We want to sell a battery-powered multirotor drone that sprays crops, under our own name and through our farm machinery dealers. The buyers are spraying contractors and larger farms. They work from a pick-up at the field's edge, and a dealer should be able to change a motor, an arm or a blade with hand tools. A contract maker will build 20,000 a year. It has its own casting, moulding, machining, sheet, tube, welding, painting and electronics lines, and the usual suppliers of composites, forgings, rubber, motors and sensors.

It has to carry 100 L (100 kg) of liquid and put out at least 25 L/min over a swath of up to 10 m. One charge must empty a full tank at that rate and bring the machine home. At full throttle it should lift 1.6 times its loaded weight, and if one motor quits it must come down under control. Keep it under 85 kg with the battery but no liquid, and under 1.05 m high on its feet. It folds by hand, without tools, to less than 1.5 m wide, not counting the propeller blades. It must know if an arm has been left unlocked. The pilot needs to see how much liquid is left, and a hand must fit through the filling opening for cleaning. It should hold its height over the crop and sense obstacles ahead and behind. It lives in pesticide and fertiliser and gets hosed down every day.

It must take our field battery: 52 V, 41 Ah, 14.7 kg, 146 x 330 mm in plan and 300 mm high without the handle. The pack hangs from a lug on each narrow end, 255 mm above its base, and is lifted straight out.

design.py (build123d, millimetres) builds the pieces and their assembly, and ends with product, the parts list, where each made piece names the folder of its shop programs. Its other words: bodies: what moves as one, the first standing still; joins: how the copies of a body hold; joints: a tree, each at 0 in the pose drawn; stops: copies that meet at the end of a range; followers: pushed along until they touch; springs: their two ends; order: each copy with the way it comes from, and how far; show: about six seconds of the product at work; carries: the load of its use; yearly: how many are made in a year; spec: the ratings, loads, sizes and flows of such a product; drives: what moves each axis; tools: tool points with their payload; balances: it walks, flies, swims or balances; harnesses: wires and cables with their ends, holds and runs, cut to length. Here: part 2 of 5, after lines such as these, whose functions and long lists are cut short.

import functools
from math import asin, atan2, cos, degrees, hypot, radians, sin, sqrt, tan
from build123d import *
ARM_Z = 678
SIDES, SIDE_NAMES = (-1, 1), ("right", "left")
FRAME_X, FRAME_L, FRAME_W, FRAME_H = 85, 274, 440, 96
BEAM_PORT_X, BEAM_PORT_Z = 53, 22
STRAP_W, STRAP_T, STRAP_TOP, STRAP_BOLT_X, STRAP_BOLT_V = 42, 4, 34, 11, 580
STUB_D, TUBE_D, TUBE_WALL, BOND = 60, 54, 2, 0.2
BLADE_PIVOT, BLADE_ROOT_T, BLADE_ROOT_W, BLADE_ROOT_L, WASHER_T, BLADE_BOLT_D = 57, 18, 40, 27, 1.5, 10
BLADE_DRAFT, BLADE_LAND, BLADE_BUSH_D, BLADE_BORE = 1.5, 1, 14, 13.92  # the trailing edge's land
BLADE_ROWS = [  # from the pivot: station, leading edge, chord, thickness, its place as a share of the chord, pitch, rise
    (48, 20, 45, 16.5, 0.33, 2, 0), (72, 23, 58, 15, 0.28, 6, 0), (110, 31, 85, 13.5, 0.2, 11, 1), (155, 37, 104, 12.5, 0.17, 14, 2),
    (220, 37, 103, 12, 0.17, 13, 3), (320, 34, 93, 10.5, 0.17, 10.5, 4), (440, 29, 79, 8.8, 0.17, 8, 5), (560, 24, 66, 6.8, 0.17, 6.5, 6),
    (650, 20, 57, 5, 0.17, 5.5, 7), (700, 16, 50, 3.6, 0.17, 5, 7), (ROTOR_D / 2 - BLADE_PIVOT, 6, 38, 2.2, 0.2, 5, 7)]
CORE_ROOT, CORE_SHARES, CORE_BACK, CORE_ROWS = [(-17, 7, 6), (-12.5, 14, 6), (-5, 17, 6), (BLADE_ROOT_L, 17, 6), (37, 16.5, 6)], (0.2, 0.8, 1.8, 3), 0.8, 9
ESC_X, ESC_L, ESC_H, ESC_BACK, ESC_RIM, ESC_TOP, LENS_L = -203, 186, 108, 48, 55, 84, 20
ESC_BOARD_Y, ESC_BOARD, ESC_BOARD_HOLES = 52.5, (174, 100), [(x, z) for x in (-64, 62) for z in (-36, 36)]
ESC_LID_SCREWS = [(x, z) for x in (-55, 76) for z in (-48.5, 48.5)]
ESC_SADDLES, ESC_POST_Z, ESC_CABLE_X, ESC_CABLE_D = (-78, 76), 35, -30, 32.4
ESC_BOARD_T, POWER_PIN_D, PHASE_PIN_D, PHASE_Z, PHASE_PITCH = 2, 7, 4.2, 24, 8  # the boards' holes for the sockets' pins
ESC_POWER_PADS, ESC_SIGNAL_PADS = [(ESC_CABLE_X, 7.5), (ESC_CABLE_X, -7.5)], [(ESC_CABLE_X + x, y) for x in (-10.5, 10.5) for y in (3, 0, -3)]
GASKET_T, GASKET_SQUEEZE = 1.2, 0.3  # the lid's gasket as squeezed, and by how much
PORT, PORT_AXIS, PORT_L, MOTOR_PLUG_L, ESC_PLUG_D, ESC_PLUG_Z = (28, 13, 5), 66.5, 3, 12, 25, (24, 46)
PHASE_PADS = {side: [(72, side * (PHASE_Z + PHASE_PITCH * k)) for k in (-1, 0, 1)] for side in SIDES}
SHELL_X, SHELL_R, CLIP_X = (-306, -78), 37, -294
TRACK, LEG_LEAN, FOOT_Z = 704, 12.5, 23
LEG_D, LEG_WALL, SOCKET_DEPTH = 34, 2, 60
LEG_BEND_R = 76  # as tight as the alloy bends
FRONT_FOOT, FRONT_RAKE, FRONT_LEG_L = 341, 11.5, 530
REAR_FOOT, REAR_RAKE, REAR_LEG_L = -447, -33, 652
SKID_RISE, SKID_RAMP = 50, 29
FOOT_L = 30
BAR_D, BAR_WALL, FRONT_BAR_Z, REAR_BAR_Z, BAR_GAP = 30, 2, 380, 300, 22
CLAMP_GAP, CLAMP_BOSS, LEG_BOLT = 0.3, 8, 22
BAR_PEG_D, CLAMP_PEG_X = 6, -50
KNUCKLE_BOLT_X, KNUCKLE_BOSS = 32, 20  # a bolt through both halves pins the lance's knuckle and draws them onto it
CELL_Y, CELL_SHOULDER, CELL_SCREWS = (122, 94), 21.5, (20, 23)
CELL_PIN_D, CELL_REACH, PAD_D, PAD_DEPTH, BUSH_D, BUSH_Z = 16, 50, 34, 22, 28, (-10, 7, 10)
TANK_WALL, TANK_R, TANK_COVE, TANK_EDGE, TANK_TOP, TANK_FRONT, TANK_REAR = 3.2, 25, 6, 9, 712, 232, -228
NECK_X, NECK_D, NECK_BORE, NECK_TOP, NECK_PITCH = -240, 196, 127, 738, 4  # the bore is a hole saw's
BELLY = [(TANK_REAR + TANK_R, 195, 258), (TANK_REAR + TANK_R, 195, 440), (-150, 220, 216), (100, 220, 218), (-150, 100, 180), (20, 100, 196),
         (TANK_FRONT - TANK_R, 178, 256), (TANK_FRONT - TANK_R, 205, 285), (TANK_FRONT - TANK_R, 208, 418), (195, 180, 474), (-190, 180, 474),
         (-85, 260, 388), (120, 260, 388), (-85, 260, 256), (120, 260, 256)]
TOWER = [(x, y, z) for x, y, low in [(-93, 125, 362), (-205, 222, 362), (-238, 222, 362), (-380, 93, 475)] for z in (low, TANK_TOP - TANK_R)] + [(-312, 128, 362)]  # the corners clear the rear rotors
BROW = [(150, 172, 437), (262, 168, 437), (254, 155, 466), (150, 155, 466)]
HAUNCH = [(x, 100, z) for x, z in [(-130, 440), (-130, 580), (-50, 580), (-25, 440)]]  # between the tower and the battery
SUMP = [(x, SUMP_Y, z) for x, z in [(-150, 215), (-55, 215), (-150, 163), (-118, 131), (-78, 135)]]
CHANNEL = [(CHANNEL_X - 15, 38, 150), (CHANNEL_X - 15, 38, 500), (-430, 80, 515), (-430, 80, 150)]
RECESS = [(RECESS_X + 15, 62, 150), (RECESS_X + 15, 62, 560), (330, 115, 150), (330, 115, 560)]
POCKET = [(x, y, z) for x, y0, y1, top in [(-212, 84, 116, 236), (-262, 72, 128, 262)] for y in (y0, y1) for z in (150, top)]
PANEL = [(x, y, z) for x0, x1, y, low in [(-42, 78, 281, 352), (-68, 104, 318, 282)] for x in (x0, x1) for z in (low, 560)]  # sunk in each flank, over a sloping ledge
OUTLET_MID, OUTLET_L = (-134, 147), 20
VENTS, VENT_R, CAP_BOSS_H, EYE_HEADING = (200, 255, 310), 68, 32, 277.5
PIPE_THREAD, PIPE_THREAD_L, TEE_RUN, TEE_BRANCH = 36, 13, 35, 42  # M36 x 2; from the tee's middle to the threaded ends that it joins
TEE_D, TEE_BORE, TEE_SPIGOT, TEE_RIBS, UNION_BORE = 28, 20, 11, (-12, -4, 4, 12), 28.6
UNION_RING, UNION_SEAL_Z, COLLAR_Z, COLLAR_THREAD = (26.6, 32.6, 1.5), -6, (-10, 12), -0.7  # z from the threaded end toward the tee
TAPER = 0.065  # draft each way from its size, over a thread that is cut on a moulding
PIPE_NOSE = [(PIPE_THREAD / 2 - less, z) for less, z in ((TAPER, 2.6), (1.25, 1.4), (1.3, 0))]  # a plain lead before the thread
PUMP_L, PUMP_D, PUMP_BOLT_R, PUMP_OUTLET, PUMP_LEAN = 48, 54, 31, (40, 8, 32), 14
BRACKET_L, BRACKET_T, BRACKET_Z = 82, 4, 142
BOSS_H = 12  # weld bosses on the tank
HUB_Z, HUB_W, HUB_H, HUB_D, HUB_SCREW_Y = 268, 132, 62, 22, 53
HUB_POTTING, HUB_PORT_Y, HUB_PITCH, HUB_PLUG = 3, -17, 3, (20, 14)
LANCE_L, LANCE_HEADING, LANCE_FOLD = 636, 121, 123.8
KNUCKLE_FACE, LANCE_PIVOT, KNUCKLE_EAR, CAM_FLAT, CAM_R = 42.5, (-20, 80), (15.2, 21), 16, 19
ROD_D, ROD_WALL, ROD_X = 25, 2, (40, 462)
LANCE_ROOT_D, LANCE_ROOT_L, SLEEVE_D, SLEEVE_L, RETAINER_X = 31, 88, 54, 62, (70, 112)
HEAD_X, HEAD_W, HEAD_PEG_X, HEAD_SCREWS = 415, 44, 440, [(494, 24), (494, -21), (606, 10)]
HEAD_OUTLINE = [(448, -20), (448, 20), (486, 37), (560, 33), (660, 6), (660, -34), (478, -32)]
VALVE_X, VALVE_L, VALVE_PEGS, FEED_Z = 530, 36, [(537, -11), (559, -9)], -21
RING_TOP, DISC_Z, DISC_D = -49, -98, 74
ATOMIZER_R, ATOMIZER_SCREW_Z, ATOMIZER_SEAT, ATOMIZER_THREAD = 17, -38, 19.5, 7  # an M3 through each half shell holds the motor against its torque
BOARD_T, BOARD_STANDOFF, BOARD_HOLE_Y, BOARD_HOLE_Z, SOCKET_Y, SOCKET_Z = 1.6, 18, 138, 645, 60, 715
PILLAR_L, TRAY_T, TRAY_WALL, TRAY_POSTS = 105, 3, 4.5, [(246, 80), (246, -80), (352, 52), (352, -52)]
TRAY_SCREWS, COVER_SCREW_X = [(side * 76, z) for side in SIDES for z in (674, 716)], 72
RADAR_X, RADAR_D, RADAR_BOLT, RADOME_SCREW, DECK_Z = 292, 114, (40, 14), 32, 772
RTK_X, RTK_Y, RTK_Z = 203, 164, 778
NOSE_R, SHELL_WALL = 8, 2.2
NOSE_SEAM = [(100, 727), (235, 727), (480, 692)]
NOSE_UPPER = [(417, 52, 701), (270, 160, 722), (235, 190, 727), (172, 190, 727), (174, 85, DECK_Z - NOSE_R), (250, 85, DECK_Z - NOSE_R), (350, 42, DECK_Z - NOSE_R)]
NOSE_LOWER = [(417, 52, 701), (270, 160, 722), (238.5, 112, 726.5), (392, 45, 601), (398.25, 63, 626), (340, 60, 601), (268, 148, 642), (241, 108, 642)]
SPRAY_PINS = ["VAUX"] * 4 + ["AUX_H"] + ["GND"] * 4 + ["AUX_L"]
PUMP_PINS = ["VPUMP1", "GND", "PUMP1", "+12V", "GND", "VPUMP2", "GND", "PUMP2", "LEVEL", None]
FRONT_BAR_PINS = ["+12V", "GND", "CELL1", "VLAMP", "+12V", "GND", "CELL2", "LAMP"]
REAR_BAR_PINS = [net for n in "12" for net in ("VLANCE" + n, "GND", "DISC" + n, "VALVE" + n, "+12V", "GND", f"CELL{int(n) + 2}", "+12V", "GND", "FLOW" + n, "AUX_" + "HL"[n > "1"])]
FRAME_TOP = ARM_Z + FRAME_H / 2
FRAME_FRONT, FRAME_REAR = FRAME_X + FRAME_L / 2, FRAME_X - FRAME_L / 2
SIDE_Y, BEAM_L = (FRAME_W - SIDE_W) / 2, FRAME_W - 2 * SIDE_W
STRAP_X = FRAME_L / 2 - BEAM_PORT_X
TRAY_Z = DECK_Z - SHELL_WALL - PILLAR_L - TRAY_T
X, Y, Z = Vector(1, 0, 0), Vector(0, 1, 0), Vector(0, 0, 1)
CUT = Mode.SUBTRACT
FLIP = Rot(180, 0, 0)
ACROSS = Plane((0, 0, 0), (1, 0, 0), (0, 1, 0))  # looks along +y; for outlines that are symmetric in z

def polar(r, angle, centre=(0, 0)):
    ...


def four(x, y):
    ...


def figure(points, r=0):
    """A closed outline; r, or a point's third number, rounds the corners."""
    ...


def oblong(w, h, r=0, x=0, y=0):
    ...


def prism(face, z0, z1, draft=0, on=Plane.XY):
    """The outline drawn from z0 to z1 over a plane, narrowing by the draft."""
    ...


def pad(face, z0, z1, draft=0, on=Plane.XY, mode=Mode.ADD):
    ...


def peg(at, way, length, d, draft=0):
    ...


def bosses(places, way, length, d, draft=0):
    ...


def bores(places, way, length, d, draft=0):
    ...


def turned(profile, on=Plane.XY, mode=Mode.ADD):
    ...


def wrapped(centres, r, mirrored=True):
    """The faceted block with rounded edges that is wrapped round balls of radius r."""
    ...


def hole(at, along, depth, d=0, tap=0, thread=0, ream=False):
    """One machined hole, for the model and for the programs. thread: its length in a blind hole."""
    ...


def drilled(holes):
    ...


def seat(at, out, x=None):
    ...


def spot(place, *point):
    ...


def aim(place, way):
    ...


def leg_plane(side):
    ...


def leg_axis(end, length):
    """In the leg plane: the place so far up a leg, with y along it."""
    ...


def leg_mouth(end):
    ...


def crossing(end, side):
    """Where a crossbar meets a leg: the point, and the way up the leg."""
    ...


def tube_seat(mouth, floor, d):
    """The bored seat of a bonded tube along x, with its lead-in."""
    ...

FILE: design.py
def aerofoil(row, hand, u, side):
    """A point at the share u of the chord, on the upper (1) or lower (-1) face or the camber line (0)."""
    x, lead, chord, thick, crest, pitch, rise = row
    half = ((thick - BLADE_LAND * crest) * sqrt(u / crest) * ((1 - u) / (1 - crest)) ** ((1 - crest) / crest / 2) + BLADE_LAND * u) / 2
    v, w = lead - u * chord, 0.14 * chord * min(pitch / 6, 1) * u * (1 - u) + side * half
    return Vector(x, hand * v * cos(radians(pitch)), rise + v * sin(radians(pitch)) + w)


def blade_root_section(hand):
    """The end of the root, with as many edges as an aerofoil, so that one runs into the other without a step."""
    w, h, lean = BLADE_ROOT_W / 2, BLADE_ROOT_T / 2, tan(radians(BLADE_DRAFT))
    upper = [(BLADE_LAND / 2 * lean - w, BLADE_LAND / 2)] + [((w - h * lean) * k / 3, h) for k in (-3, -1, 1, 3)]
    return Face(Wire.make_polygon([(BLADE_ROOT_L, hand * y, z) for y, z in upper + [(w, 0)] + [(y, -z) for y, z in upper[::-1]]]))


def whole_blade(hand):
    stations, strips = [(k / 8) ** 2 for k in range(1, 9)], (0, 1, 2, 3, 5, 8, 11, 13, 14, 15, 16)
    sections, r = [blade_root_section(hand)], BLADE_ROOT_W / 2
    for row in BLADE_ROWS:
        points = [aerofoil(row, hand, u, 1) for u in stations[::-1]] + [aerofoil(row, hand, u, -1) for u in [0] + stations]
        skin = Edge.make_spline(points, parameters=list(range(len(points))))
        sections.append(Face(Wire([skin.trim(points[a], points[b]) for a, b in zip(strips, strips[1:])] + [Edge.make_line(points[-1], points[0])])))
    with BuildPart() as part:
        for way in SIDES:
            pad(figure([(-r, -r, r - 3), (2 * r, -r), (2 * r, r), (-r, r, r - 3)]), 0, way * BLADE_ROOT_T / 2, BLADE_DRAFT)
        split(bisect_by=Plane.YZ.offset(BLADE_ROOT_L), keep=Keep.BOTTOM)
        loft(sections)
        Cylinder(BLADE_BORE / 2, BLADE_ROOT_T, mode=CUT)
    return part.part


def make_blade_core(hand):
    """The first shot: the middle third of the thick part, so that each shot has walls of about 6 mm at most."""
    root = [(-1, 0.9), (-0.9, 1), (0.9, 1), (1, 0.9)]
    root += [(y, -z) for y, z in root[::-1]]
    sections = [[(x, hand * y * w, z * t / 2) for y, z in root] for x, w, t in CORE_ROOT]
    for row in BLADE_ROWS[:CORE_ROWS]:
        shares = [min(k * row[4], CORE_BACK) for k in CORE_SHARES]
        sections.append([aerofoil(row, hand, u, side / 3) for side in (1, -1) for u in shares[::-side]])
    with BuildPart() as part:
        loft([Face(Wire.make_polygon(points)) for points in sections], ruled=True)
        Cylinder(BLADE_BORE / 2, BLADE_ROOT_T, mode=CUT)
    return part.part


def make_blade(hand):
    with BuildPart() as part:
        add(whole_blade(hand))
        add(make_blade_core(hand), mode=CUT)
    return part.part


def make_blade_core_ccw():
    return make_blade_core(1)


def make_blade_core_cw():
    return make_blade_core(-1)


def make_blade_ccw():
    return make_blade(1)


def make_blade_cw():
    return make_blade(-1)


# Speed controller: x along the arm from the case's middle, z away from the tube's axis

ESC_POSTS = [(x, side * ESC_POST_Z) for x in ESC_SADDLES for side in SIDES]
ESC_FLOOR, ESC_POST_TIP, FIN_TIP = ESC_BACK + 3, 8, 32
ESC_HOLES = ([hole((x, y, ESC_POST_TIP), Z, 15, tap=4, thread=11) for x, y in ESC_POSTS] + [hole((x, y, ESC_BOARD_Y), -Z, 10.5, tap=3, thread=7.5) for x, y in ESC_BOARD_HOLES]
             + [hole((x, y, ESC_RIM), -Z, 12, tap=3, thread=9) for x, y in ESC_LID_SCREWS])
GAP_PAD, PAD_SEAT, CABLE_BUSH = (68, 78, 2, 23), 0.8, (24, 34, 18)
LID_X, LID_L, LID_Z, LENS_X = LENS_L / 2, ESC_L - LENS_L, ESC_RIM + GASKET_T, (LENS_L - ESC_L) / 2
LID_SEAT, LENS_Z = LID_Z + 2.5, LID_Z + 4.5
PORTS = {side: Plane((ESC_L / 2 + PORT_L, side * PHASE_Z, PORT_AXIS), Y, X) for side in SIDES}


def make_controller_case(cast=False):
    with BuildPart() as part:
        pad(oblong(ESC_L, ESC_H, 9), ESC_RIM, ESC_BACK, 3)
        pad(oblong(ESC_L - 6, ESC_H - 6, 6), ESC_RIM, ESC_FLOOR, 5, mode=CUT)
        pad(oblong(*GAP_PAD), ESC_FLOOR - PAD_SEAT, ESC_FLOOR, -5, mode=CUT)
        bosses([(x, y, ESC_FLOOR) for x, y in ESC_LID_SCREWS], Z, ESC_RIM - ESC_FLOOR, 9, 3)
        bosses([(x, y, ESC_FLOOR) for x, y in ESC_BOARD_HOLES], Z, ESC_BOARD_Y - ESC_FLOOR, 7, 3)
        add([prism(oblong(2.8, ESC_H - 6, 0, x), ESC_BACK, FIN_TIP, 1.8) for x in range(ESC_SADDLES[0] + 14, ESC_SADDLES[1] - 8, 9)])
        pad(oblong(45, ESC_CABLE_D + 14, 0, ESC_CABLE_X + 2), ESC_BACK, FIN_TIP, -3, mode=CUT)
        bosses([(x, y, ESC_BACK) for x, y in ESC_LID_SCREWS + ESC_BOARD_HOLES], -Z, 9, 8, 2)
        for x in ESC_SADDLES:
            pad(oblong(5, 2 * ESC_POST_Z, 0, x), ESC_BACK, ESC_POST_TIP + 2, 1)
        bosses([(x, y, ESC_BACK) for x, y in ESC_POSTS], -Z, ESC_BACK - ESC_POST_TIP, 10, 1)
        bosses([(ESC_CABLE_X, 0, ESC_BACK)], -Z, ESC_BACK - 27.5, ESC_CABLE_D + 7, 1.5)
        bores([(ESC_CABLE_X, 0, ESC_FLOOR)], -Z, 30, ESC_CABLE_D, -1.5)
        bores([(-ESC_L, 0, 0)], X, 2 * ESC_L, TUBE_D)
        if not cast:
            drilled(ESC_HOLES)
    return part.part


def make_cable_bush():
    return make_ring(*CABLE_BUSH)


def lid_port(grown=0):
    w, h, r = PORT
    return oblong(w + 2 * grown, h + 2 * grown, r + grown)


def lid_room():
    return (prism(oblong(LID_L - 4, ESC_H - 4, 7, LID_X), LID_Z, ESC_TOP - 2, 2) + prism(oblong(ESC_L - 4, ESC_H - 4, 7), LID_Z, LENS_Z - 2, 2)).solid()


def make_controller_lid():
    """The screws' wells stand on the case, and so set the gasket's squeeze."""
    with BuildPart() as part:
        pad(oblong(LID_L, ESC_H, 9, LID_X), LID_Z, ESC_TOP, 2)
        fillet(part.edges().group_by(Axis.Z)[-1], 3)
        pad(oblong(ESC_L, ESC_H, 9), LID_Z, LENS_Z, 2)
        add([prism(lid_port(2), -PORT_L - 1.5, 0, 1, mouth) for mouth in PORTS.values()])
        add(lid_room(), mode=CUT)
        add([prism(lid_port(), 0, -10, 1, mouth) for mouth in PORTS.values()], mode=CUT)
        pad(oblong(LENS_L - 7, ESC_H - 20, 3, LENS_X), LENS_Z, LID_Z, 2, mode=CUT)
        pad(oblong(62, 72, 7, LID_X), ESC_TOP - 2, ESC_TOP - 3, 30)
        pad(oblong(58, 68, 5, LID_X), ESC_TOP, ESC_TOP - 1, 30, mode=CUT)
        wells = [(x, y, LID_Z) for x, y in ESC_LID_SCREWS]
        add([peg(well, Z, ESC_TOP - LID_Z, 9, -1) & lid_room() for well in wells])
        bosses(wells, -Z, GASKET_T, 5.6, 2)
        bores([(x, y, LID_SEAT) for x, y in ESC_LID_SCREWS], Z, 30, 6, -0.8)
        bores([(x, y, LID_SEAT) for x, y in ESC_LID_SCREWS], -Z, 5, 3.5, -1)
    return part.part


def make_lid_gasket():
    low, high = ESC_RIM - GASKET_SQUEEZE / 2, LID_Z + GASKET_SQUEEZE / 2
    eyes = [(x, y, low) for x, y in ESC_LID_SCREWS]
    with BuildPart() as part:
        pad(oblong(ESC_L, ESC_H, 9), low, high)
        pad(oblong(ESC_L - 6, ESC_H - 6, 6), low, high, mode=CUT)
        bosses(eyes, Z, high - low, 9)
        bores(eyes, Z, high - low, 5.6)
    return part.part


def make_lamp_lens():
    with BuildPart() as part:
        pad(oblong(LENS_L - 0.4, ESC_H - 0.4, 9, LENS_X), LENS_Z, ESC_TOP - 2, 2)
        fillet(part.edges().group_by(Axis.Z)[-1], 3)
        pad(oblong(LENS_L - 4.4, ESC_H - 4.4, 7, LENS_X), LENS_Z, ESC_TOP - 4, 2, mode=CUT)
    return part.part


SHELL_RIM, WING_X, WING_TIP, CLIP_SEAT = ESC_POST_TIP - 0.5, (-66, 64), (56, 30), -62
CLIP_BARB, WING_GAP = -109, (2, 15)  # the barbs snap over the other shell's rim, in a gap of its wings


def shell_wing(side, x0, x1, depth=3):
    """The louvred guard over the fins, as a slab of that depth."""
    return prism(figure([(side * (SHELL_R - 1), SHELL_RIM), (side * WING_TIP[0], WING_TIP[1]), (side * WING_TIP[0], WING_TIP[1] - depth), (side * (SHELL_R - 1), SHELL_RIM - depth)]), x0, x1, on=Plane.YZ)


def trough(r, x0, x1, r_end=0):
    """Half round below the axis, with drafted sides up to the rim and drafted ends."""
    lean = tan(radians(2))
    with BuildPart() as block:
        with BuildSketch(Plane.YZ.offset(x0)):
            with BuildLine():
                a, b = polar(r, -2), (r / cos(radians(2)) + SHELL_RIM * lean, SHELL_RIM)
                ThreePointArc(a, (0, -r), (-a[0], a[1]))
                Polyline(a, b, (-b[0], b[1]), (-a[0], a[1]))
            make_face()
        extrude(amount=x1 - x0)
        if r_end:
            pad(figure([(x0, SHELL_RIM), (x1, SHELL_RIM), (x1 - r_end, -45), (x0 + r_end, -45)]), -50, 50, on=Plane.XZ, mode=Mode.INTERSECT)
    return block.part


def make_controller_shell():
    """Clamps the case to the tube; its fork takes the other arm when both are folded."""
    x0, x1, fork = SHELL_X[0] - ESC_X, SHELL_X[1] - ESC_X, CLIP_X - ESC_X
    with BuildPart() as part:
        add(trough(SHELL_R, x0, x1, 5))
        half = [(46.5, SHELL_RIM, 0), (44.3, CLIP_BARB - 8, 2), (39, CLIP_BARB - 8, 1), (SHELL_R - 1, CLIP_BARB - 1.7, 0.5), (SHELL_R + 0.5, CLIP_BARB, 0), (SHELL_R + 0.5, -82, 20),
                (18, CLIP_SEAT, 20)]
        prongs = figure(half + [(-u, v, r) for u, v, r in half[::-1]])
        add(prism(prongs, fork - 5, fork + 5, on=Plane.YZ) & prism(oblong(5.4, 100, 0, fork), SHELL_RIM, CLIP_BARB - 9, 0.6))
        add(trough(SHELL_R - 2.5, x0 + 2.5, x1 - 2.5, 5), mode=CUT)
        for x in ESC_SADDLES:
            add(prism(oblong(3, 90, 0, x), -40, SHELL_RIM, 0.6) & trough(SHELL_R - 1, x - 5, x + 5))
        bosses([(x, y, SHELL_RIM) for x, y in ESC_POSTS], -Z, 32, 12.5, 1)
        add([peg((x, y, SHELL_RIM), -Z, 40, 12.7, -1) & trough(SHELL_R - 1, x - 9, x + 9) for x, y in ESC_POSTS])
        bores([(x, y, SHELL_RIM - 4) for x, y in ESC_POSTS], -Z, 40, 7.6, -0.6)
        bores([(x, y, SHELL_RIM) for x, y in ESC_POSTS], -Z, 4, 4.4, -1)
        add(trough(TUBE_D / 2, x0 - 5, x1 - 25), mode=CUT)
        add(trough(31.5, x1 - 20, x1 + 5), mode=CUT)
        for side in SIDES:
            add([shell_wing(side, WING_X[0], WING_GAP[0]), shell_wing(side, WING_GAP[1], WING_X[1])])
            add([prism(oblong(15, 11, 2, x, side * 47), 40, 0, -1) for x in (-53, -32, -11, 29, 50)], mode=CUT)
    return part.part


def make_controller_board():
    with BuildPart() as part:
        pad(oblong(*ESC_BOARD, 3), 0, ESC_BOARD_T)
        bores([(x, y, 0) for x, y in ESC_BOARD_HOLES], Z, ESC_BOARD_T, 3.2)
        add([prism(oblong(10.4, 10.4, 3, x, y), 0, ESC_BOARD_T) for x, y in ESC_LID_SCREWS], mode=CUT)
        bores(ESC_POWER_PADS, Z, ESC_BOARD_T, POWER_PIN_D)
        bores(sum(PHASE_PADS.values(), []), Z, ESC_BOARD_T, PHASE_PIN_D)
    return part.part


def make_gap_pad():
    with BuildPart() as part:
        pad(oblong(*GAP_PAD), ESC_FLOOR - PAD_SEAT, ESC_BOARD_Y)
    return part.part


# Landing gear

def half_leg(end):
    """Where the foot touches down, and the corners from the top of a leg to the raised middle of the skid."""
    foot, rake = (FRONT_FOOT, FRONT_RAKE) if end > 0 else (REAR_FOOT, -REAR_RAKE)
    level, ramp = [LEG_BEND_R * tan(radians(90 + rake + more) / 2) for more in (0, SKID_RAMP)]
    toe = leg_axis(end, level - ramp).position
    return foot - end * level, [spot(leg_mouth(end), 0, SOCKET_DEPTH), toe, Vector(toe.X - end * (SKID_RISE - toe.Y) / tan(radians(SKID_RAMP)), SKID_RISE)]


FOOT_X = [half_leg(end)[0] for end in (1, -1)]
LEG_PATH = half_leg(1)[1] + half_leg(-1)[1][::-1]
LEG_HOLES = [hole(spot(leg_mouth(end), 0, LEG_BOLT, LEG_D / 2), -Z, LEG_D, 5.2) for end in SIDES]


def make_leg_frame():
    with BuildPart() as part:
        with BuildLine() as path:
            FilletPolyline(LEG_PATH, radius=LEG_BEND_R)
        with BuildSketch(Plane(LEG_PATH[0], x_dir=Z, z_dir=LEG_PATH[1] - LEG_PATH[0])):
            Circle(LEG_D / 2)
            Circle(LEG_D / 2 - LEG_WALL, mode=CUT)
        sweep(path=path.line)
        drilled(LEG_HOLES)
    return part.part


def make_foot_pad():
    """A saddle under the skid; z points down from the tube's axis."""
    with BuildPart() as part:
        pad(oblong(FOOT_L, 30, 4), 9, FOOT_Z, 14)
        add(Solid.make_torus(LEG_BEND_R, LEG_D / 2).moved(Rot(LEG_LEAN - 90, 0, 0) * Pos(0, LEG_BEND_R)), mode=CUT)
    return part.part


TAB_T, TAB_TOP = 6, 617
TABS = {1: [(FRAME_X + 2.5, TAB_TOP), (FRAME_X + 2.5, 597), (140, 594), (146, 564), (196, 560), (226, 538), (226, TAB_TOP)],
        -1: [(FRAME_X - 2.5, TAB_TOP), (-58, TAB_TOP), (-78, 552), (-40, 556), (24, 564), (30, 594), (FRAME_X - 2.5, 597)]}


def socket_holes(end):
    own = leg_mouth(end).inverse()
    return [hole(spot(own, FRAME_X + end * STRAP_X + side * STRAP_BOLT_X, STRAP_BOLT_V, TAB_T / 2), -Z, TAB_T, 6.6) for side in SIDES] + [hole((0, LEG_BOLT, 22), -Z, 44, 5.2)]


def make_leg_socket(end, cast=False):
    """The origin is the socket's mouth, y runs up the leg."""
    tab = figure([tuple(spot(leg_mouth(end).inverse(), *p))[:2] for p in TABS[end]], 4)
    with BuildPart() as part:
        turned([(0, 0), (22, 0), (22, 6), (20.5, 8), (20.5, SOCKET_DEPTH + 3, 5), (0, SOCKET_DEPTH + 4)], ACROSS)
        for way in SIDES:
            pad(tab, 0, way * TAB_T / 2, 4)
            bosses([(0, LEG_BOLT, way * 15)], Z * way, 7, 14, 8)
        bores([(0, 0, 0)], Y, SOCKET_DEPTH, LEG_D - 0.4 if cast else LEG_D + 0.2, 0.7 * cast)
        if not cast:
            turned([(0, 0), (LEG_D / 2 + 0.6, 0), (0, LEG_D / 2 + 0.6)], ACROSS, CUT)
            drilled(socket_holes(end))
    return part.part


def make_front_leg_socket():
    return make_leg_socket(1)


def make_rear_leg_socket():
    return make_leg_socket(-1)


# The strap bends where the tab's outer face runs into the side tube's
STRAP_KNEE_V = (TRACK / 2 + TAB_T / 2 * cos(radians(LEG_LEAN)) - FRAME_W / 2) / sin(radians(LEG_LEAN))
STRAP_KNEE = spot(leg_plane(-1), 0, STRAP_KNEE_V, TAB_T / 2).Z - ARM_Z
STRAP_LEG, STRAP_BEND_R = STRAP_KNEE_V - STRAP_BOLT_V + 12, 6


def make_leg_strap():
    """y is up from the frame's middle height, z outward."""
    knee = Pos(0, STRAP_KNEE) * Rot(-LEG_LEAN, 0, 0)
    low, shift = spot(knee, 0, -STRAP_LEG), STRAP_T * tan(radians(LEG_LEAN / 2))
    high = spot(knee, 0, -STRAP_LEG, STRAP_T)
    with BuildPart() as part:
        pad(figure([(STRAP_TOP, 0), (STRAP_KNEE, 0, STRAP_BEND_R + STRAP_T), (low.Y, low.Z), (high.Y, high.Z), (STRAP_KNEE + shift, STRAP_T, STRAP_BEND_R), (STRAP_TOP, STRAP_T)]),
            -STRAP_W / 2, STRAP_W / 2, on=Plane.YZ)
        fillet([e for e in part.edges() if abs(e.length - STRAP_T) < 0.01], 6)
        bores([(0, side * BEAM_PORT_Z, 0) for side in SIDES], Z, STRAP_T, 5.5)
        bores([spot(knee, side * STRAP_BOLT_X, STRAP_BOLT_V - STRAP_KNEE_V) for side in SIDES], aim(knee, Z), STRAP_T, 6.6)
    return part.part


def bar_length(end):
    return round(2 * (crossing(end, 1)[0].Y - BAR_GAP))


def clamp_place(end, side):
    point, up = crossing(end, side)
    return seat(point, (Y * side).cross(up), Y * side)


def bar_holes(end):
    """For the pegs of the load cells and of the clamps' caps: the tank's weight would twist them round the bar."""
    places = [(side * CELL_Y[end < 0], X * -end) for side in SIDES] + [(side * (crossing(end, 1)[0].Y + CLAMP_PEG_X), aim(clamp_place(end, side), Z * end * side)) for side in SIDES]
    return [hole(Y * y + out * BAR_D / 2, -out, 4, BAR_PEG_D + 0.2) for y, out in places]


def make_crossbar(end):
    with BuildPart() as part:
        Cylinder(BAR_D / 2, bar_length(end), rotation=(90, 0, 0))
        Cylinder(BAR_D / 2 - BAR_WALL, bar_length(end), rotation=(90, 0, 0), mode=CUT)
        drilled(bar_holes(end))
    return part.part


def make_front_crossbar():
    return make_crossbar(1)


def make_rear_crossbar():
    return make_crossbar(-1)


def clamp_screws(end, hand):
    slope = tan(asin(crossing(end, 1)[1].Y))
    return [(x + slope * y, hand * y) for x, y in four(26.5, 34)] + [(-58, -hand * 23.5)]


def clamp_up(end, hand):
    lean = crossing(end, 1)[1].Y
    return Vector(lean, hand * sqrt(1 - lean * lean))


def clamp_seats(end, hand):
    up = clamp_up(end, hand)
    return [peg(up * -60, up, 120, LEG_D), peg((-76, 0, 0), X, 76 if end > 0 else 121, BAR_D)]


def clamp_holes(end, hand):
    return [hole((x, y, CLAMP_BOSS), -Z, CLAMP_BOSS, tap=4) for x, y in clamp_screws(end, hand)]


def make_leg_clamp(end, hand, tapped=False, cast=False):
    """Half a clamp: x outward along the bar, z off the split. The two hands mirror each other."""
    up = clamp_up(end, hand)
    slope, reach = up.X / abs(up.Y), 0 if end > 0 else KNUCKLE_FACE - 0.5
    web = [(x + slope * y, hand * y) for x, y in [(33, -42), (33, 42), (-32, 42)]] + [(-44, hand * 22), (-66, hand * 20), (-66, -hand * 30), (-32 - 42 * slope, -hand * 42)]
    with BuildPart() as part:
        turned([(0, -57), (LEG_D / 2 + 3, -56), (LEG_D / 2 + 3, 56), (0, 57)], Plane((0, 0, 0), x_dir=-Z, z_dir=up))
        turned([(0, -73), (BAR_D / 2 + 3, -72), (BAR_D / 2 + 3, reach - 1), (0, reach)], Plane((0, 0, 0), x_dir=-Z, z_dir=X))
        split(bisect_by=Plane.XY.offset(CLAMP_GAP))
        pad(figure(web, 6), CLAMP_GAP, 4, 4)
        bosses([(x, y, 4) for x, y in clamp_screws(end, hand)], Z, CLAMP_BOSS - 4, 10, 4)
        if end < 0:
            bosses([(KNUCKLE_BOLT_X, 0, 4)], Z, KNUCKLE_BOSS - 4, 13, 4)
            bores([(KNUCKLE_BOLT_X, 0, KNUCKLE_BOSS)], -Z, 10, 5.2, -1.5)
        add(clamp_seats(end, hand), mode=CUT)
        if not tapped:
            bosses([(CLAMP_PEG_X, 0, BAR_D / 2 + 0.5)], -Z, 2.8, BAR_PEG_D, 2)
            bores([(x, y, 0) for x, y in clamp_screws(end, hand)], Z, 10, 4.4, -3)
        elif not cast:
            drilled(clamp_holes(end, hand))
    return part.part


def make_front_right_clamp_cap():
    return make_leg_clamp(1, -1)


def make_front_right_clamp_body():
    return make_leg_clamp(1, 1, tapped=True)


def make_front_left_clamp_cap():
    return make_leg_clamp(1, 1)


def make_front_left_clamp_body():
    return make_leg_clamp(1, -1, tapped=True)


def make_rear_right_clamp_cap():
    return make_leg_clamp(-1, 1)


def make_rear_right_clamp_body():
    return make_leg_clamp(-1, -1, tapped=True)


def make_rear_left_clamp_cap():
    return make_leg_clamp(-1, -1)


def make_rear_left_clamp_body():
    return make_leg_clamp(-1, 1, tapped=True)


def make_cell_clamp():
    """x along the crossbar, z away from the tank."""
    with BuildPart() as part:
        turned([(0, -28.5), (BAR_D / 2 + 5, -28), (BAR_D / 2 + 5, -25.5), (BAR_D / 2 + 3, -25), (BAR_D / 2 + 3, -1.5), (BAR_D / 2 + 5, -1), (BAR_D / 2 + 5, 1), (BAR_D / 2 + 3, 1.5),
                (BAR_D / 2 + 3, 25), (BAR_D / 2 + 5, 25.5), (BAR_D / 2 + 5, 28), (0, 28.5)], Plane((0, 0, 0), x_dir=-Z, z_dir=X))
        split(bisect_by=Plane.XY)
        pad(oblong(58, 56, 5), 0, 4, 2)
        bores([(-40, 0, 0)], X, 80, BAR_D)
        bores([(x, y, 0) for x, y in four(*CELL_SCREWS)], Z, 5, 4.4, -1)
        for side in SIDES:
            pad(oblong(20, 4.4, 2, 0, side * CELL_SCREWS[1]), 5, 0, 2, mode=CUT)
    return part.part


# Tank and plumbing

def creases(solid):
    """The edges where two faces meet at an angle."""
    sides = {}
    for face in solid.faces():
        for edge in face.edges():
            sides.setdefault(edge, []).append(face)
    return [edge for edge, faces in sides.items() if edge.length > 0.001 and faces[0].normal_at(edge @ 0.5).get_angle(faces[-1].normal_at(edge @ 0.5)) > 3]


def tank_skin(inset):
    hollows = [wrapped(hollow, 15 + inset) for hollow in (CHANNEL, RECESS)] + [
        wrapped([(x, side * y, z) for x, y, z in hollow], 12 + inset, False) for side in SIDES for hollow in (POCKET, PANEL)]
    with BuildPart() as skin:
        add(wrapped(BELLY, TANK_R - inset))
        add([wrapped(block, TANK_R - inset) for block in (TOWER, HAUNCH, BROW, SUMP)])
        fillet(creases(skin.part), TANK_COVE + inset)
        add(hollows, mode=CUT)
        fillet(creases(skin.part), TANK_EDGE - inset)
    return skin.part


OUTLET_WAY = Vector(-1, 0, -1).normalized()
OUTLET_AT = Vector(OUTLET_MID[0], 0, OUTLET_MID[1]) + OUTLET_WAY * TANK_R
PADS = [seat((wall, side * y, z), X * end) for end, y, z, wall in zip((1, -1), CELL_Y, (FRONT_BAR_Z, REAR_BAR_Z), (TANK_FRONT, TANK_REAR)) for side in SIDES]
TANK_HOLES = [hole((NECK_X, 0, TANK_TOP), -Z, 6, NECK_BORE), hole(OUTLET_AT, -OUTLET_WAY, 8, 25)] + [hole(p.position, aim(p, -Z), 6, PAD_D) for p in PADS]


def make_tank():
    with BuildPart() as part:
        add(tank_skin(0))
        add(tank_skin(TANK_WALL), mode=CUT)
        drilled(TANK_HOLES)
    return part.part


FILLER_GASKET, RIM_T = (180, 192.5, 5), 4  # the cap's gasket: bore, outside, thickness; and its thickness as squeezed
CAP_RIM, CAP_TOP = TANK_TOP + 6 - NECK_TOP, RIM_T + 3
FLAP_BORE, FLAP_ANCHOR, FLAP_HEADING = 44, 62, 20
NECK_LIP, NECK_THREAD, CAP_THREAD = NECK_D / 2 - 2.4, (-3, -17), (0, -14)  # radius of the sealing lip, and the threads' ends below it: the cap has 3 mm to spare


def make_filler_neck():
    """Welded onto the tank; z = 0 is its top."""
    r, foot = NECK_D / 2, TANK_TOP - NECK_TOP
    with BuildPart() as part:
        turned([(r - 4.2, foot), (r + 8, foot), (r + 7.9, foot + 2.5), (r + 2 * TAPER, foot + 2.5), (r - TAPER, NECK_THREAD[0]), (NECK_LIP + 0.1, NECK_THREAD[0]), (NECK_LIP, 0), (r - 4.6, 0)])
    return part.part


def make_filler_cap(moulded=False):
    """z = 0 is the top of the tank's neck."""
    r, top = NECK_D / 2, CAP_TOP + CAP_BOSS_H
    end, start = CAP_THREAD
    bore = [(r - 1.8, start)] if moulded else [(r, start), (r, end + 0.5)]
    with BuildPart() as part:
        pad(figure([polar(r + 4, 15 * k) for k in range(24)], 12), CAP_RIM, CAP_TOP, 1)
        pad(figure([polar(46, 30 * k) for k in range(12)], 8), CAP_TOP, top, 4)
        fillet(part.edges().group_by(Axis.Z)[-1], 3)
        fillet(part.faces().filter_by(Plane.XY).sort_by(Axis.Z)[1].outer_wire().edges(), 2.5)
        turned([(0, CAP_RIM), (r + 0.6, CAP_RIM), (r + 0.5, start), *bore, (r - 1.98, end + 0.5), (r - 2.08, RIM_T),
                (42, RIM_T, 3), (39.8, top - 3), (FLAP_BORE / 2, top - 3), (FLAP_BORE / 2, top), (0, top)], mode=CUT)
        eye = Rot(0, 0, EYE_HEADING) * Pos(r + 8, 0)
        pad(eye * oblong(14, 14, 5), CAP_RIM, CAP_RIM + 3, 2)
        pad(eye * oblong(7, 8, 2.5, 0.5), CAP_RIM + 3, CAP_RIM, 2, mode=CUT)
        bores([(*polar(VENT_R, a), 0) for a in VENTS] + [(*polar(FLAP_ANCHOR, FLAP_HEADING), 0)], Z, 8, 6)
    return part.part


def make_filler_gasket():
    """Stays in the cap; the neck's lip sinks into it."""
    return make_ring(*FILLER_GASKET)


FLAP_STRAP = [(28, 0), (36, 0), (43, 14, 3.5), (50, 14, 3.5), (FLAP_ANCHOR - 8, -CAP_BOSS_H), (FLAP_ANCHOR + 7, -CAP_BOSS_H)]  # the underside of its arch


def make_filler_flap():
    """A plug with a finger tab and a tether; z = 0 lies on the cap's boss."""
    r = FLAP_BORE / 2
    with BuildPart() as part:
        pad(figure([(34, -38, 30), (34, 38, 30), (-14, 31, 20), (-56, 12, 7), (-56, -12, 7), (-14, -31, 20)]), 0, 3, 1.5)
        back = [(x + dx, z + 2, *[v + 2 for v in bend]) for (x, z, *bend), dx in zip(FLAP_STRAP, (0, -1.2, -1.2, 1.8, 1.8, 0))]
        pad(figure(FLAP_STRAP + back[::-1]), -5, 5, on=Plane.XZ)
        turned([(r + 0.55, 0), (r + 0.45, -6), (r - 0.8, -8), (r - 2, -8), (r - 2.4, 0)])
        bosses([(FLAP_ANCHOR, 0, -CAP_BOSS_H)], -Z, 4, 6.3, 1)
        for x in (-46, -40, -34):
            pad(oblong(2, 18, 0, x), 3, 4, 10)
    return part.part


def make_tank_pad():
    """A closed socket, spin-welded into the tank's wall; z = 0 lies on the tank."""
    r, bore, mouth = PAD_D / 2, BUSH_D / 2, BUSH_Z[1]
    with BuildPart() as part:
        turned([(0, -PAD_DEPTH), (r - 0.4, -PAD_DEPTH, 3), (r, 0), (r + 7, 0), (r + 6.8, 3), (r + 0.2, 3, 1.5), (r, mouth), (bore, mouth), (bore - 0.4, 3 - PAD_DEPTH, 1), (0, 3 - PAD_DEPTH)])
    return part.part


def make_tank_bush():
    """Grips a load cell's pin, and takes up the tank's moulding tolerance and its growth."""
    (low, mouth, top), r, bore = BUSH_Z, BUSH_D / 2 + 0.3, CELL_PIN_D / 2 - 0.2
    with BuildPart() as part:
        turned([(bore, low), (r - 1.2, low), (r - 0.3, low + 1.5), (r, mouth), (PAD_D / 2, mouth), (PAD_D / 2 - 0.2, top), (bore + 1.5, top), (bore, mouth)])
    return part.part


def make_tank_boss():
    with BuildPart() as part:
        pad(oblong(42, 15, 6), 0, 2, 3)
        turned([(1.6, 2), (5.4, 2), (4.6, 3), (4.3, BOSS_H), (1.65, BOSS_H)])
    return part.part


def make_tank_outlet():
    r = PIPE_THREAD / 2
    with BuildPart() as part:
        turned([(12.5, 0), (21, 0), (20.9, 3), (r + 0.15, 3), (r + TAPER, OUTLET_L - PIPE_THREAD_L), *[(u, OUTLET_L - z) for u, z in PIPE_NOSE], (UNION_BORE / 2 + 0.7, OUTLET_L),
                (UNION_BORE / 2, OUTLET_L - 2), (14.1, 3), (12.6, 3)])
    return part.part


def make_collar(moulded=False):
    """A union nut, captive on the tee."""
    (mouth, back), r, shoulder, bore = COLLAR_Z, PIPE_THREAD / 2, UNION_RING[2], TEE_D / 2 + 0.2
    cut = [(r - 0.88, mouth)] if moulded else [(r, mouth), (r, COLLAR_THREAD), (r - 1, COLLAR_THREAD)]
    with BuildPart() as part:
        turned(cut + [(r - 1.01, shoulder), (bore, shoulder), (bore + 0.1, shoulder + 3.5), (r, shoulder + 3.5), (r + 0.2, back), (21.1, back), (21.4, mouth)])
        with PolarLocations(0, 18, 10):
            add(prism(oblong(3.6, 3, 0, 22.2), mouth, back, 1))
    return part.part


def make_union_ring():
    """Split, so that it springs over the spigot into its groove."""
    return make_clip(*UNION_RING, 2)

TEE_ENDS = [Plane(way * reach, z_dir=-way, x_dir=Z.cross(way)) for way, reach in ((X, TEE_BRANCH), (-Y, TEE_RUN), (Y, TEE_RUN))]


def tee_cores():
    return [peg(end.origin - end.z_dir * TEE_SPIGOT, end.z_dir, end.origin.length + TEE_SPIGOT, TEE_BORE + 0.6 * (k > 0), 0.55) for k, end in enumerate(TEE_ENDS)]


def make_outlet_tee():
    r, (groove, _, t), z = TEE_D / 2, UNION_RING, UNION_SEAL_Z
    spigot = [(0, -TEE_SPIGOT), (r - 0.8, -TEE_SPIGOT), (r, 1 - TEE_SPIGOT), (r, z - 1.8), (r - 1.6, z - 1.6), (r - 1.6, z + 1.6), (r, z + 1.8),
              (r, -0.02), (groove / 2, 0), (groove / 2, t + 0.1), (r, t + 0.15)]
    with BuildPart() as part:
        for end in TEE_ENDS:
            turned(spigot + [(r, end.origin.length), (0, end.origin.length)], end)
            for rib in (t + 5.2, t + 12.5):  # the first keeps the collar
                turned([(r - 1, rib - 1.3), (r + 3, rib - 1), (r + 3, rib + 1), (r - 1, rib + 1.3)], end)
        for rib in TEE_RIBS:
            turned([(r - 1, rib - 1.3), (r + 3, rib - 1), (r + 3, rib + 1), (r - 1, rib + 1.3)], ACROSS)
        add(tee_cores(), mode=CUT)
    return part.part


PUMP_BOLTS = [polar(PUMP_BOLT_R, 60 + 90 * k) for k in range(4)]
PUMP_HOLES = [hole(PUMP_OUTLET, -X, 23, tap=14)]


def pump_outlet_core():
    return peg(PUMP_OUTLET, -X, PUMP_OUTLET[0] - 14, 12, 0.5)


def make_pump_body(moulded=False):
    """z runs outward from the inlet's face; the outlet leaves the chamber a little off its centre."""
    r, mid = PUMP_D / 2, PUMP_OUTLET[2]
    with BuildPart() as part:
        turned([(0, 0), *PIPE_NOSE[::-1], (PIPE_THREAD / 2 + TAPER, PIPE_THREAD_L), (PIPE_THREAD / 2 + 0.2, 19), (r - 0.3, 19, 2), (r, mid), (r - 0.3, PUMP_L), (0, PUMP_L)])
        for way, length in ((-1, 3), (1, PUMP_L - mid)):
            bosses([(x, y, mid) for x, y in PUMP_BOLTS], Z * way, length, 10, 1)
        bosses([PUMP_OUTLET], -X, PUMP_OUTLET[0], 20)
        turned([(0, 0), (UNION_BORE / 2 + 0.7, 0), (UNION_BORE / 2, 2), (14.1, 19), (10, 19), (10, 22), (r - 3.3, 22, 1), (r - 3, PUMP_L), (0, PUMP_L)], mode=CUT)
        add(pump_outlet_core(), mode=CUT)
        bores([(x, y, PUMP_L) for x, y in PUMP_BOLTS], -Z, 17, 2.95, 0.6)
        if not moulded:
            drilled(PUMP_HOLES)
    return part.part


def make_pump_bracket():
    """A channel from one of a pump's screws to a boss on the sump."""
    with BuildPart() as part:
        pad(oblong(BRACKET_L + 15, 15, 7, BRACKET_L / 2), 0, 14, 1)
        pad(oblong(BRACKET_L + 10, 10, 4.5, BRACKET_L / 2), 14, BRACKET_T, 1, mode=CUT)
        for x, d in ((0, 3.8), (BRACKET_L, 4.8)):
            bores([(x, 0, 0)], Z, BRACKET_T, d, -1)
    return part.part


def d_shaft(d, z0, z1, draft=0):
    """A round with a driving flat."""
    return prism((Face(Wire.make_circle(d / 2)) - oblong(2, d, 0, d / 2 + 0.4)).face(), z0, z1, draft)


def make_impeller():
    with BuildPart() as part:
        turned([(1.6, 29), (4.8, 29), (5, 37), (21.5, 37), (21.6, 39), (1.8, 39)])
        with PolarLocations(0, 6):
            add(prism(figure([(8, 0), (15, 1.5), (19.8, 6), (18.6, 7.5), (14, 3.5), (8, 2)]), 37, 24, 1))
        add(d_shaft(5.02, 31, 39, -0.6), mode=CUT)
    return part.part


def hub_room():
    return prism(oblong(HUB_W - 4, HUB_H - 4, 4), -HUB_POTTING, HUB_D - 2, 2)


def hub_port(pins, grown=0):
    return oblong(HUB_PITCH * len(pins) / 2 + 5 + 2 * grown, 11 + 2 * grown, 3 + grown)


HUB_SCREWS = [(side * HUB_SCREW_Y, 16) for side in SIDES]
HUB_PORTS = {"Spray lead": (46.5, SPRAY_PINS), "Pumps": (-23.5, PUMP_PINS), "Rear crossbar": (11.5, REAR_BAR_PINS), "Front crossbar": (-48, FRONT_BAR_PINS)}


def make_spray_box():
    """The board's sockets fill the ports in its face, and resin closes its back. y is up."""
    with BuildPart() as part:
        pad(oblong(HUB_W, HUB_H, 6), -HUB_POTTING, HUB_D, 2)
        fillet(part.edges().group_by(Axis.Z)[-1], 3)
        add(hub_room(), mode=CUT)
        add([prism(Pos(x, HUB_PORT_Y) * hub_port(pins), HUB_D, HUB_D - 3, -2) for x, pins in HUB_PORTS.values()], mode=CUT)
        wells = [(x, y, BOARD_T) for x, y in HUB_SCREWS]
        bosses(wells, Z, HUB_D - BOARD_T - 1, 12, -1)
        bores([(x, y, z + 2.5) for x, y, z in wells], Z, HUB_D, 8.6, -1)
        bores(wells, Z, 2.5, 4.5)
    return part.part


def make_potting():
    with BuildPart() as part:
        add(hub_room())
        split(bisect_by=Plane.XY, keep=Keep.BOTTOM)
        bores(HUB_SCREWS, -Z, HUB_POTTING, 9.2)
    return part.part


def make_spray_board():
    with BuildPart() as part:
        pad(oblong(HUB_W - 4.8, HUB_H - 4.8, 4), 0, BOARD_T)
        bores([(x, y, 0) for x, y in HUB_SCREWS], Z, BOARD_T, 4.3)
    return part.part


# Lance

STOP_PIN = (-16, -5)  # beside the root's tail when the lance is spread
LANCE_OPEN = Pos(*LANCE_PIVOT) * Rot(0, 0, LANCE_HEADING)
KNUCKLE_HOLES = [hole((*LANCE_PIVOT, 22), -Z, 44, 8.05, ream=True), hole(spot(LANCE_OPEN, *STOP_PIN, 22), -Z, 44, 4.97, ream=True)]
_across = aim(clamp_place(-1, 1), Z)
KNUCKLE_HOLES += [hole(Y * KNUCKLE_BOLT_X + way * BAR_D / 2, -way, BAR_D, 5.1) for way in (_across, aim(FLIP, _across))]  # one for each side of the aircraft
_half_flat = degrees(atan2(sqrt(CAM_R ** 2 - CAM_FLAT ** 2), CAM_FLAT))
CAM = [polar(CAM_R, LANCE_HEADING - LANCE_FOLD + _half_flat + (LANCE_FOLD - 2 * _half_flat) * k / 6, LANCE_PIVOT) for k in range(7)] + [polar(CAM_R, LANCE_HEADING + _half_flat, LANCE_PIVOT)]
CAM_FOOT = (CAM[0][0] - (CAM[0][1] - KNUCKLE_FACE - 7) * tan(radians(LANCE_FOLD - LANCE_HEADING)), KNUCKLE_FACE + 7, 6.5)  # where the milled flat runs out


def make_lance_knuckle(cast=False):
    """On the crossbar's axis, y outward from the leg. Two flats on its ears hold the lance spread or stowed."""
    face = KNUCKLE_FACE
    lean = 70 * tan(radians(0.6))
    with BuildPart() as part:
        turned([(0, face), (38, face), (37.6, face + 4.5, 1.5), (0, face + 4.5)], ACROSS)
        pad(figure([(-45, -14), (-21, -13, 5), (-21, 13, 5), (-45, 14)]), face + 5, face - 1, 3, ACROSS, CUT)
        turned([(BAR_D / 2 + 0.6 * cast, face), (BAR_D / 2 + 0.3 * cast, BAR_GAP), (12, BAR_GAP), (11.2, face)], ACROSS)
        outline = figure([(20, face), (19, CAM_FOOT[1]), (CAM[0][0] + 0.8, *CAM_FOOT[1:]) if cast else CAM_FOOT, *CAM, (-42, face)])
        side = figure([(face, KNUCKLE_EAR[0] - 0.2), (face + 70, KNUCKLE_EAR[0] - 0.2 + lean), (face + 70, KNUCKLE_EAR[1] + 0.3 - lean), (face, KNUCKLE_EAR[1] + 0.3)])
        plate = (prism(outline, 0, 30) & prism(side, -60, 60, on=Plane.YZ)).solid()
        add([plate, plate.mirror(Plane.XY)])
        if not cast:
            drilled(KNUCKLE_HOLES)
    return part.part


LANCE_TONGUE = (9, KNUCKLE_EAR[0] - 0.3)
LANCE_ROOT_HOLES = [hole((0, 0, side * LANCE_TONGUE[1]), Z * -side, 6, tap=6) for side in SIDES]
LANCE_MOUTH, LANCE_TAIL = 21, 19


def make_lance_root(cast=False):
    """The rod's socket, with two tongues that leave the pivot's middle free for hose and lead."""
    low, high = LANCE_TONGUE
    with BuildPart() as part:
        bosses([(LANCE_MOUTH, 0, 0)], X, LANCE_ROOT_L - LANCE_MOUTH, LANCE_ROOT_D)
        plan = figure([(-LANCE_TAIL, -2.5, 1), (-13, -2.5), (-3, -8), (LANCE_MOUTH + 6, -8), (LANCE_MOUTH + 6, 8), (-3, 8), (-11, 5), (-LANCE_TAIL, 5, 1)])
        for side in SIDES:
            add(prism(plan, side * (low - 1), side * high, 2) & peg((-30, 0, 0), X, 80, LANCE_ROOT_D))
        add(lance_root_core(), mode=CUT)
        bores([(ROD_X[0] + 1, 0, 0)], -X, ROD_X[0] + 1 - LANCE_MOUTH, ROD_D - 2 * ROD_WALL, 2)
        if cast:
            bores([(LANCE_ROOT_L, 0, 0)], -X, LANCE_ROOT_L - ROD_X[0] - 0.5, ROD_D - 0.4, 0.7)
        else:
            add(tube_seat(LANCE_ROOT_L, ROD_X[0], ROD_D), mode=CUT)
            drilled(LANCE_ROOT_HOLES)
    return part.part


def lance_root_core():
    low = LANCE_TONGUE[0]
    return [prism(figure([(-30, -low - 0.5), (LANCE_MOUTH, 0.3 - low), (LANCE_MOUTH, low - 0.3), (-30, low + 0.5)]), -20, 20, on=Plane.XZ)]


ROD_GROOVE = (RETAINER_X[1] - 4, 0.85, 24)  # for a light retaining ring


def make_lance_rod():
    x, w, d = ROD_GROOVE
    r = ROD_D / 2
    with BuildPart() as part:
        turned([(r - ROD_WALL, ROD_X[0]), (r, ROD_X[0]), (r, x), (d / 2, x), (d / 2, x + w), (r, x + w), (r, ROD_X[1]), (r - ROD_WALL, ROD_X[1])], Plane.YZ)
        drilled(ROD_HOLES)
    return part.part


ROD_HOLES = [hole((HEAD_PEG_X, ROD_D / 2, 0), -Y, 5, 5)]


def make_lance_sleeve():
    """z runs along the rod from the face that bears on the knuckle."""
    r = SLEEVE_D / 2
    with BuildPart() as part:
        turned([(LANCE_ROOT_D / 2 + 0.15, 0), (r - 4, 0, 1.5), (r - 0.6, 24), (r, SLEEVE_L), (r - 2.5, SLEEVE_L), (r - 3.3, 24), (r - 6.5, 4), (LANCE_ROOT_D / 2 + 0.2, 4)])
    return part.part


def make_spring_retainer():
    """z runs along the rod from the open rim round the spring."""
    length, clip = RETAINER_X[1] - RETAINER_X[0], ROD_GROOVE[0] - RETAINER_X[0]
    with BuildPart() as part:
        turned([(21.4, 0), (24, 0), (23.5, 22, 12), (19.5, length), (17.5, length), (17.3, clip), (ROD_D / 2 + 0.1, clip), (ROD_D / 2 + 0.15, clip - 3), (16.5, clip - 3), (17, 24), (20.7, 24)])
    return part.part


@functools.cache
def head_skin(inset):
    outline = figure(HEAD_OUTLINE, 14)
    outline = Face(outline.outer_wire().offset_2d(-inset)) if inset else outline
    with BuildPart() as skin:
        pad(outline, 0, HEAD_W / 2 - inset, 3)
        fillet(skin.edges().group_by(Axis.Z)[-1], 11 - inset)
        turned([(0, RING_TOP), (25 - inset, RING_TOP + 0.5), (25 - inset, -14, 4), (12, -2 - inset), (0, -1 - inset)], Plane((LANCE_L, 0, 0), x_dir=-Z, z_dir=Y))
    return skin.part


def head_cores():
    """The room in a half shell, and the seats of the rod and of the atomizer's neck and body."""
    room = head_skin(SHELL_WALL) & prism(figure([(440, RING_TOP + 3), (700, RING_TOP + 3), (700, 60), (440, 60)]), 0, 30, 1)
    return [room.solid(), peg((HEAD_X - 5, 0, 0), X, ROD_X[1] - HEAD_X + 6, ROD_D), peg((LANCE_L, RING_TOP - 1, 0), Y, 6, 30), peg((LANCE_L, ATOMIZER_SCREW_Z - 6, 0), Y, 12, 2 * ATOMIZER_R)]


def make_head_shell(hand):
    """x along the rod, y up, z off the split; hand 1 has the screws' seats, -1 their bosses and the rod's peg."""
    with BuildPart() as part:
        add(head_skin(0))
        turned([(0, HEAD_X - 0.5), (15.5, HEAD_X), (16.5, 450), (15.5, ROD_X[1]), (0, ROD_X[1] + 0.5)], Plane((0, 0, 0), x_dir=-Z, z_dir=X))
        split(bisect_by=Plane.XY)
        add(head_cores(), mode=CUT)
        add([peg((x, y, 0), Z, HEAD_W, 10 if hand > 0 else 5.8, -0.7) & head_skin(1) for x, y in HEAD_SCREWS])
        add((peg((LANCE_L, ATOMIZER_SCREW_Z, ATOMIZER_R - 2), Z, 10, 10, -1) & head_skin(1)) - head_cores()[-1])
        bores([(LANCE_L, ATOMIZER_SCREW_Z, ATOMIZER_SEAT)], Z, 6, 6.2, -1)
        bores([(LANCE_L, ATOMIZER_SCREW_Z, ATOMIZER_SEAT)], -Z, 3, 3.4, 1)
        for x, y in VALVE_PEGS:
            turned([(0, 11), (1.9, 11), (2, 15), (2.6, 15), (2.7, HEAD_W / 2 - 1), (0, HEAD_W / 2 - 1)], Plane((x, y, 0)))
        if hand > 0:
            bores([(x, y, 2.5) for x, y in HEAD_SCREWS], Z, HEAD_W, 6, -1)
            bores([(x, y, 0) for x, y in HEAD_SCREWS], Z, 2.5, 3.2)
        else:
            bores([(x, y, 0) for x, y in HEAD_SCREWS], Z, 14, 2.4, 0.6)
            bosses([(HEAD_PEG_X, 0, ROD_D / 2 + 1)], -Z, 3, 4.8, 1)
    return part.part if hand > 0 else mirror(part.part, Plane.XY)


def make_head_cover():
    return make_head_shell(1)


def make_head_frame():
    return make_head_shell(-1)


def make_bumper_ring():
    with BuildPart() as part:
        turned([(23, -8), (27, -8), (26.6, 0, 1.5), (23, 0)])
    return part.part


def make_spray_disc():
    """Ribs throw the liquid off the rim as droplets; z = 0 is its underside."""
    r = DISC_D / 2
    with BuildPart() as part:
        turned([(1.6, 0), (r, 0), (r - 0.2, 1.2), (r - 6, 2.2), (5.2, 2.2), (5, 10), (1.8, 10)])
        with PolarLocations(0, 24, 7.5):
            add(prism(oblong(17, 1.4, 0, r - 10), 1, 5, 2))
        add(d_shaft(5.02, 2, 10, -0.6), mode=CUT)
    return part.part


# Covers and boards

def nose_side(way):
    """All that lies above (1) or below (-1) the nose's seam."""
    return prism(figure(NOSE_SEAM + [(NOSE_SEAM[-1][0], ARM_Z + way * 200), (NOSE_SEAM[0][0], ARM_Z + way * 200)]), -260, 260, on=Plane.XZ)


RADAR_BOLTS = [(RADAR_X + x, y) for x, y in four(*RADAR_BOLT)]


def flank(side, share):
    """On the lower nose's flank, that share of the way down its rear edge."""
    tip, top, low = [Vector(x, side * y, z) for x, y, z in (NOSE_LOWER[4], NOSE_LOWER[1], NOSE_LOWER[6])]
    out = (tip - top).cross(low - top).normalized() * side
    return seat(top + (low - top) * share + (tip - top).normalized() * 16 + out * NOSE_R, out)


SEAM_SCREWS, FLANK_SCREWS = [[flank(side, share) for side in SIDES] for share in (0.05, 0.74)]
SEAM_HOLES = [hole(spot(p, 0, 0, -SHELL_WALL), aim(p, -Z), 9, 2.4) for p in SEAM_SCREWS]


def flank_post(screw, top, w, t):
    """Hangs from that height to behind a screw in the flank, and bears on the shell."""
    at, out = spot(screw, 0, 0, -SHELL_WALL), aim(screw, Z)
    post = prism(oblong(2 * t, w, 1), top, at.Z - 5, 1.5, Plane((at.X, at.Y, 0), (out.X, out.Y, 0), Z))
    return post.split(Plane(at, z_dir=out), Keep.BOTTOM)


def make_upper_nose(moulded=False):
    """Its two feet on the side tubes brace the radar's deck."""
    feet, seam = [(FRAME_X + COVER_SCREW_X, side * SIDE_Y) for side in SIDES], NOSE_SEAM[0][1]
    with BuildPart() as part:
        add(wrapped(NOSE_UPPER, NOSE_R))
        add([prism(oblong(32, 28, 4, x + 10, y - 7 * y / SIDE_Y), seam, seam + SHELL_WALL, 3) for x, y in feet])
        for side in SIDES:
            turned([(0, 724), (29, 724), (27, RTK_Z, 4), (0, RTK_Z)], Plane((RTK_X, side * RTK_Y, 0)))
        add(wrapped(NOSE_UPPER, NOSE_R - SHELL_WALL), mode=CUT)
        for side in SIDES:
            turned([(0, 724), (29 - SHELL_WALL, 724), (27 - SHELL_WALL, RTK_Z - SHELL_WALL, 2), (6.2, RTK_Z - SHELL_WALL), (6.2, RTK_Z), (0, RTK_Z)], Plane((RTK_X, side * RTK_Y, 0)), CUT)
        add(nose_side(-1), mode=CUT)
        bores([(x, y, DECK_Z) for x, y in RADAR_BOLTS], -Z, 3, 4.5)
        bores([(RADAR_X, 0, DECK_Z)], -Z, 3, 40)
        bosses([(x, y, seam) for x, y in feet], -Z, seam - FRAME_TOP, 10, 5)
        bores([(x, y, FRAME_TOP) for x, y in feet], Z, 4, 4.4, -2)
        outside = [nose_side(1) - wrapped(NOSE_UPPER, NOSE_R - 1), nose_side(-1) - wrapped(NOSE_LOWER, NOSE_R - SHELL_WALL - 0.02)]
        add([flank_post(p, p.position.Z + 20, 7, 5) - outside for p in SEAM_SCREWS])
        if not moulded:
            drilled(SEAM_HOLES)
    return part.part


def nose_notch():
    return prism(figure([(-94, TRAY_Z - 3, 6), (94, TRAY_Z - 3, 6), (100, 740), (-100, 740)]), 220, 240, on=Plane.YZ)


_tip, _chin = Vector(NOSE_LOWER[0]), Vector(NOSE_LOWER[3])
WINDOW_WAY = Y.cross(_tip - _chin).normalized()
WINDOW_AT = seat((_tip + _chin) / 2 - Y * _tip.Y + WINDOW_WAY * NOSE_R, WINDOW_WAY, Y)
LENSES = [(-28, -8), (0, -8), (28, -8)]
NOSE_HOLES = [hole(spot(WINDOW_AT, x, y), -WINDOW_WAY, 4, 16) for x, y in LENSES] + [hole(p.position, aim(p, -Z), 3, 3.2) for p in SEAM_SCREWS + FLANK_SCREWS]
CHIN = Pos(370, 0, NOSE_LOWER[3][2] - NOSE_R)  # the height radar looks down through a panel here


def make_lower_nose(moulded=False):
    with BuildPart() as part:
        add(wrapped(NOSE_LOWER, NOSE_R))
        add(wrapped(NOSE_LOWER, NOSE_R - SHELL_WALL).cut(*[peg((x, y, TRAY_Z), -Z, 70, 8.5, -1.2) for x, y in TRAY_POSTS]), mode=CUT)
        add(nose_side(1), mode=CUT)
        add(nose_notch(), mode=CUT)
        add(CHIN * prism(oblong(34, 50, 6), 0, 0.6, 30), mode=CUT)
        bores([(x, y, TRAY_Z) for x, y in TRAY_POSTS], -Z, 12, 2.8, 0.6)
        bores([(x, y, TRAY_Z - 14) for x, y in TRAY_POSTS], -Z, 70, 5, -1.2)
        if not moulded:
            drilled(NOSE_HOLES)
    return part.part


WINDOW_OUTLINE = [(-40, 36), (-58, -22), (-42, -44), (42, -44), (58, -22), (40, 36)]


def make_nose_window():
    with BuildPart() as part:
        pad(figure(WINDOW_OUTLINE, 5), 0, 1.5)
    return part.part


TRAY_OUTLINE = [(FRAME_FRONT - 2, -90), (300, -90, 6), (366, -58, 6), (366, 58, 6), (300, 90, 6), (FRAME_FRONT - 2, 90)]
MODULE_X, MODULE_Y, MODULE_SCREW = 290, 60, 44
MODULE_SCREWS = [(MODULE_X + x, y) for x, y in four(MODULE_SCREW, MODULE_Y)]
TRAY_HOLES = [(x, y, 4) for x, y in TRAY_POSTS] + [(x, y, 4.5) for x, y in RADAR_BOLTS + MODULE_SCREWS]
TRAY_TOP, TRAY_RIBS = FRAME_TOP - 3, [(88, 298), (27, 362)]  # a gusset's place across, and where it runs out
TRAY_DRILLED = [hole((FRAME_FRONT, y, z), X, TRAY_WALL, 5.2) for y, z in TRAY_SCREWS] + [hole(spot(p, 0, 0, -SHELL_WALL), aim(p, -Z), 8, tap=3) for p in FLANK_SCREWS]


def tray_face(z):
    """The front of the tray's wall, which thins toward the top."""
    return FRAME_FRONT + TRAY_WALL - (z - TRAY_Z - TRAY_T) * tan(radians(0.7))
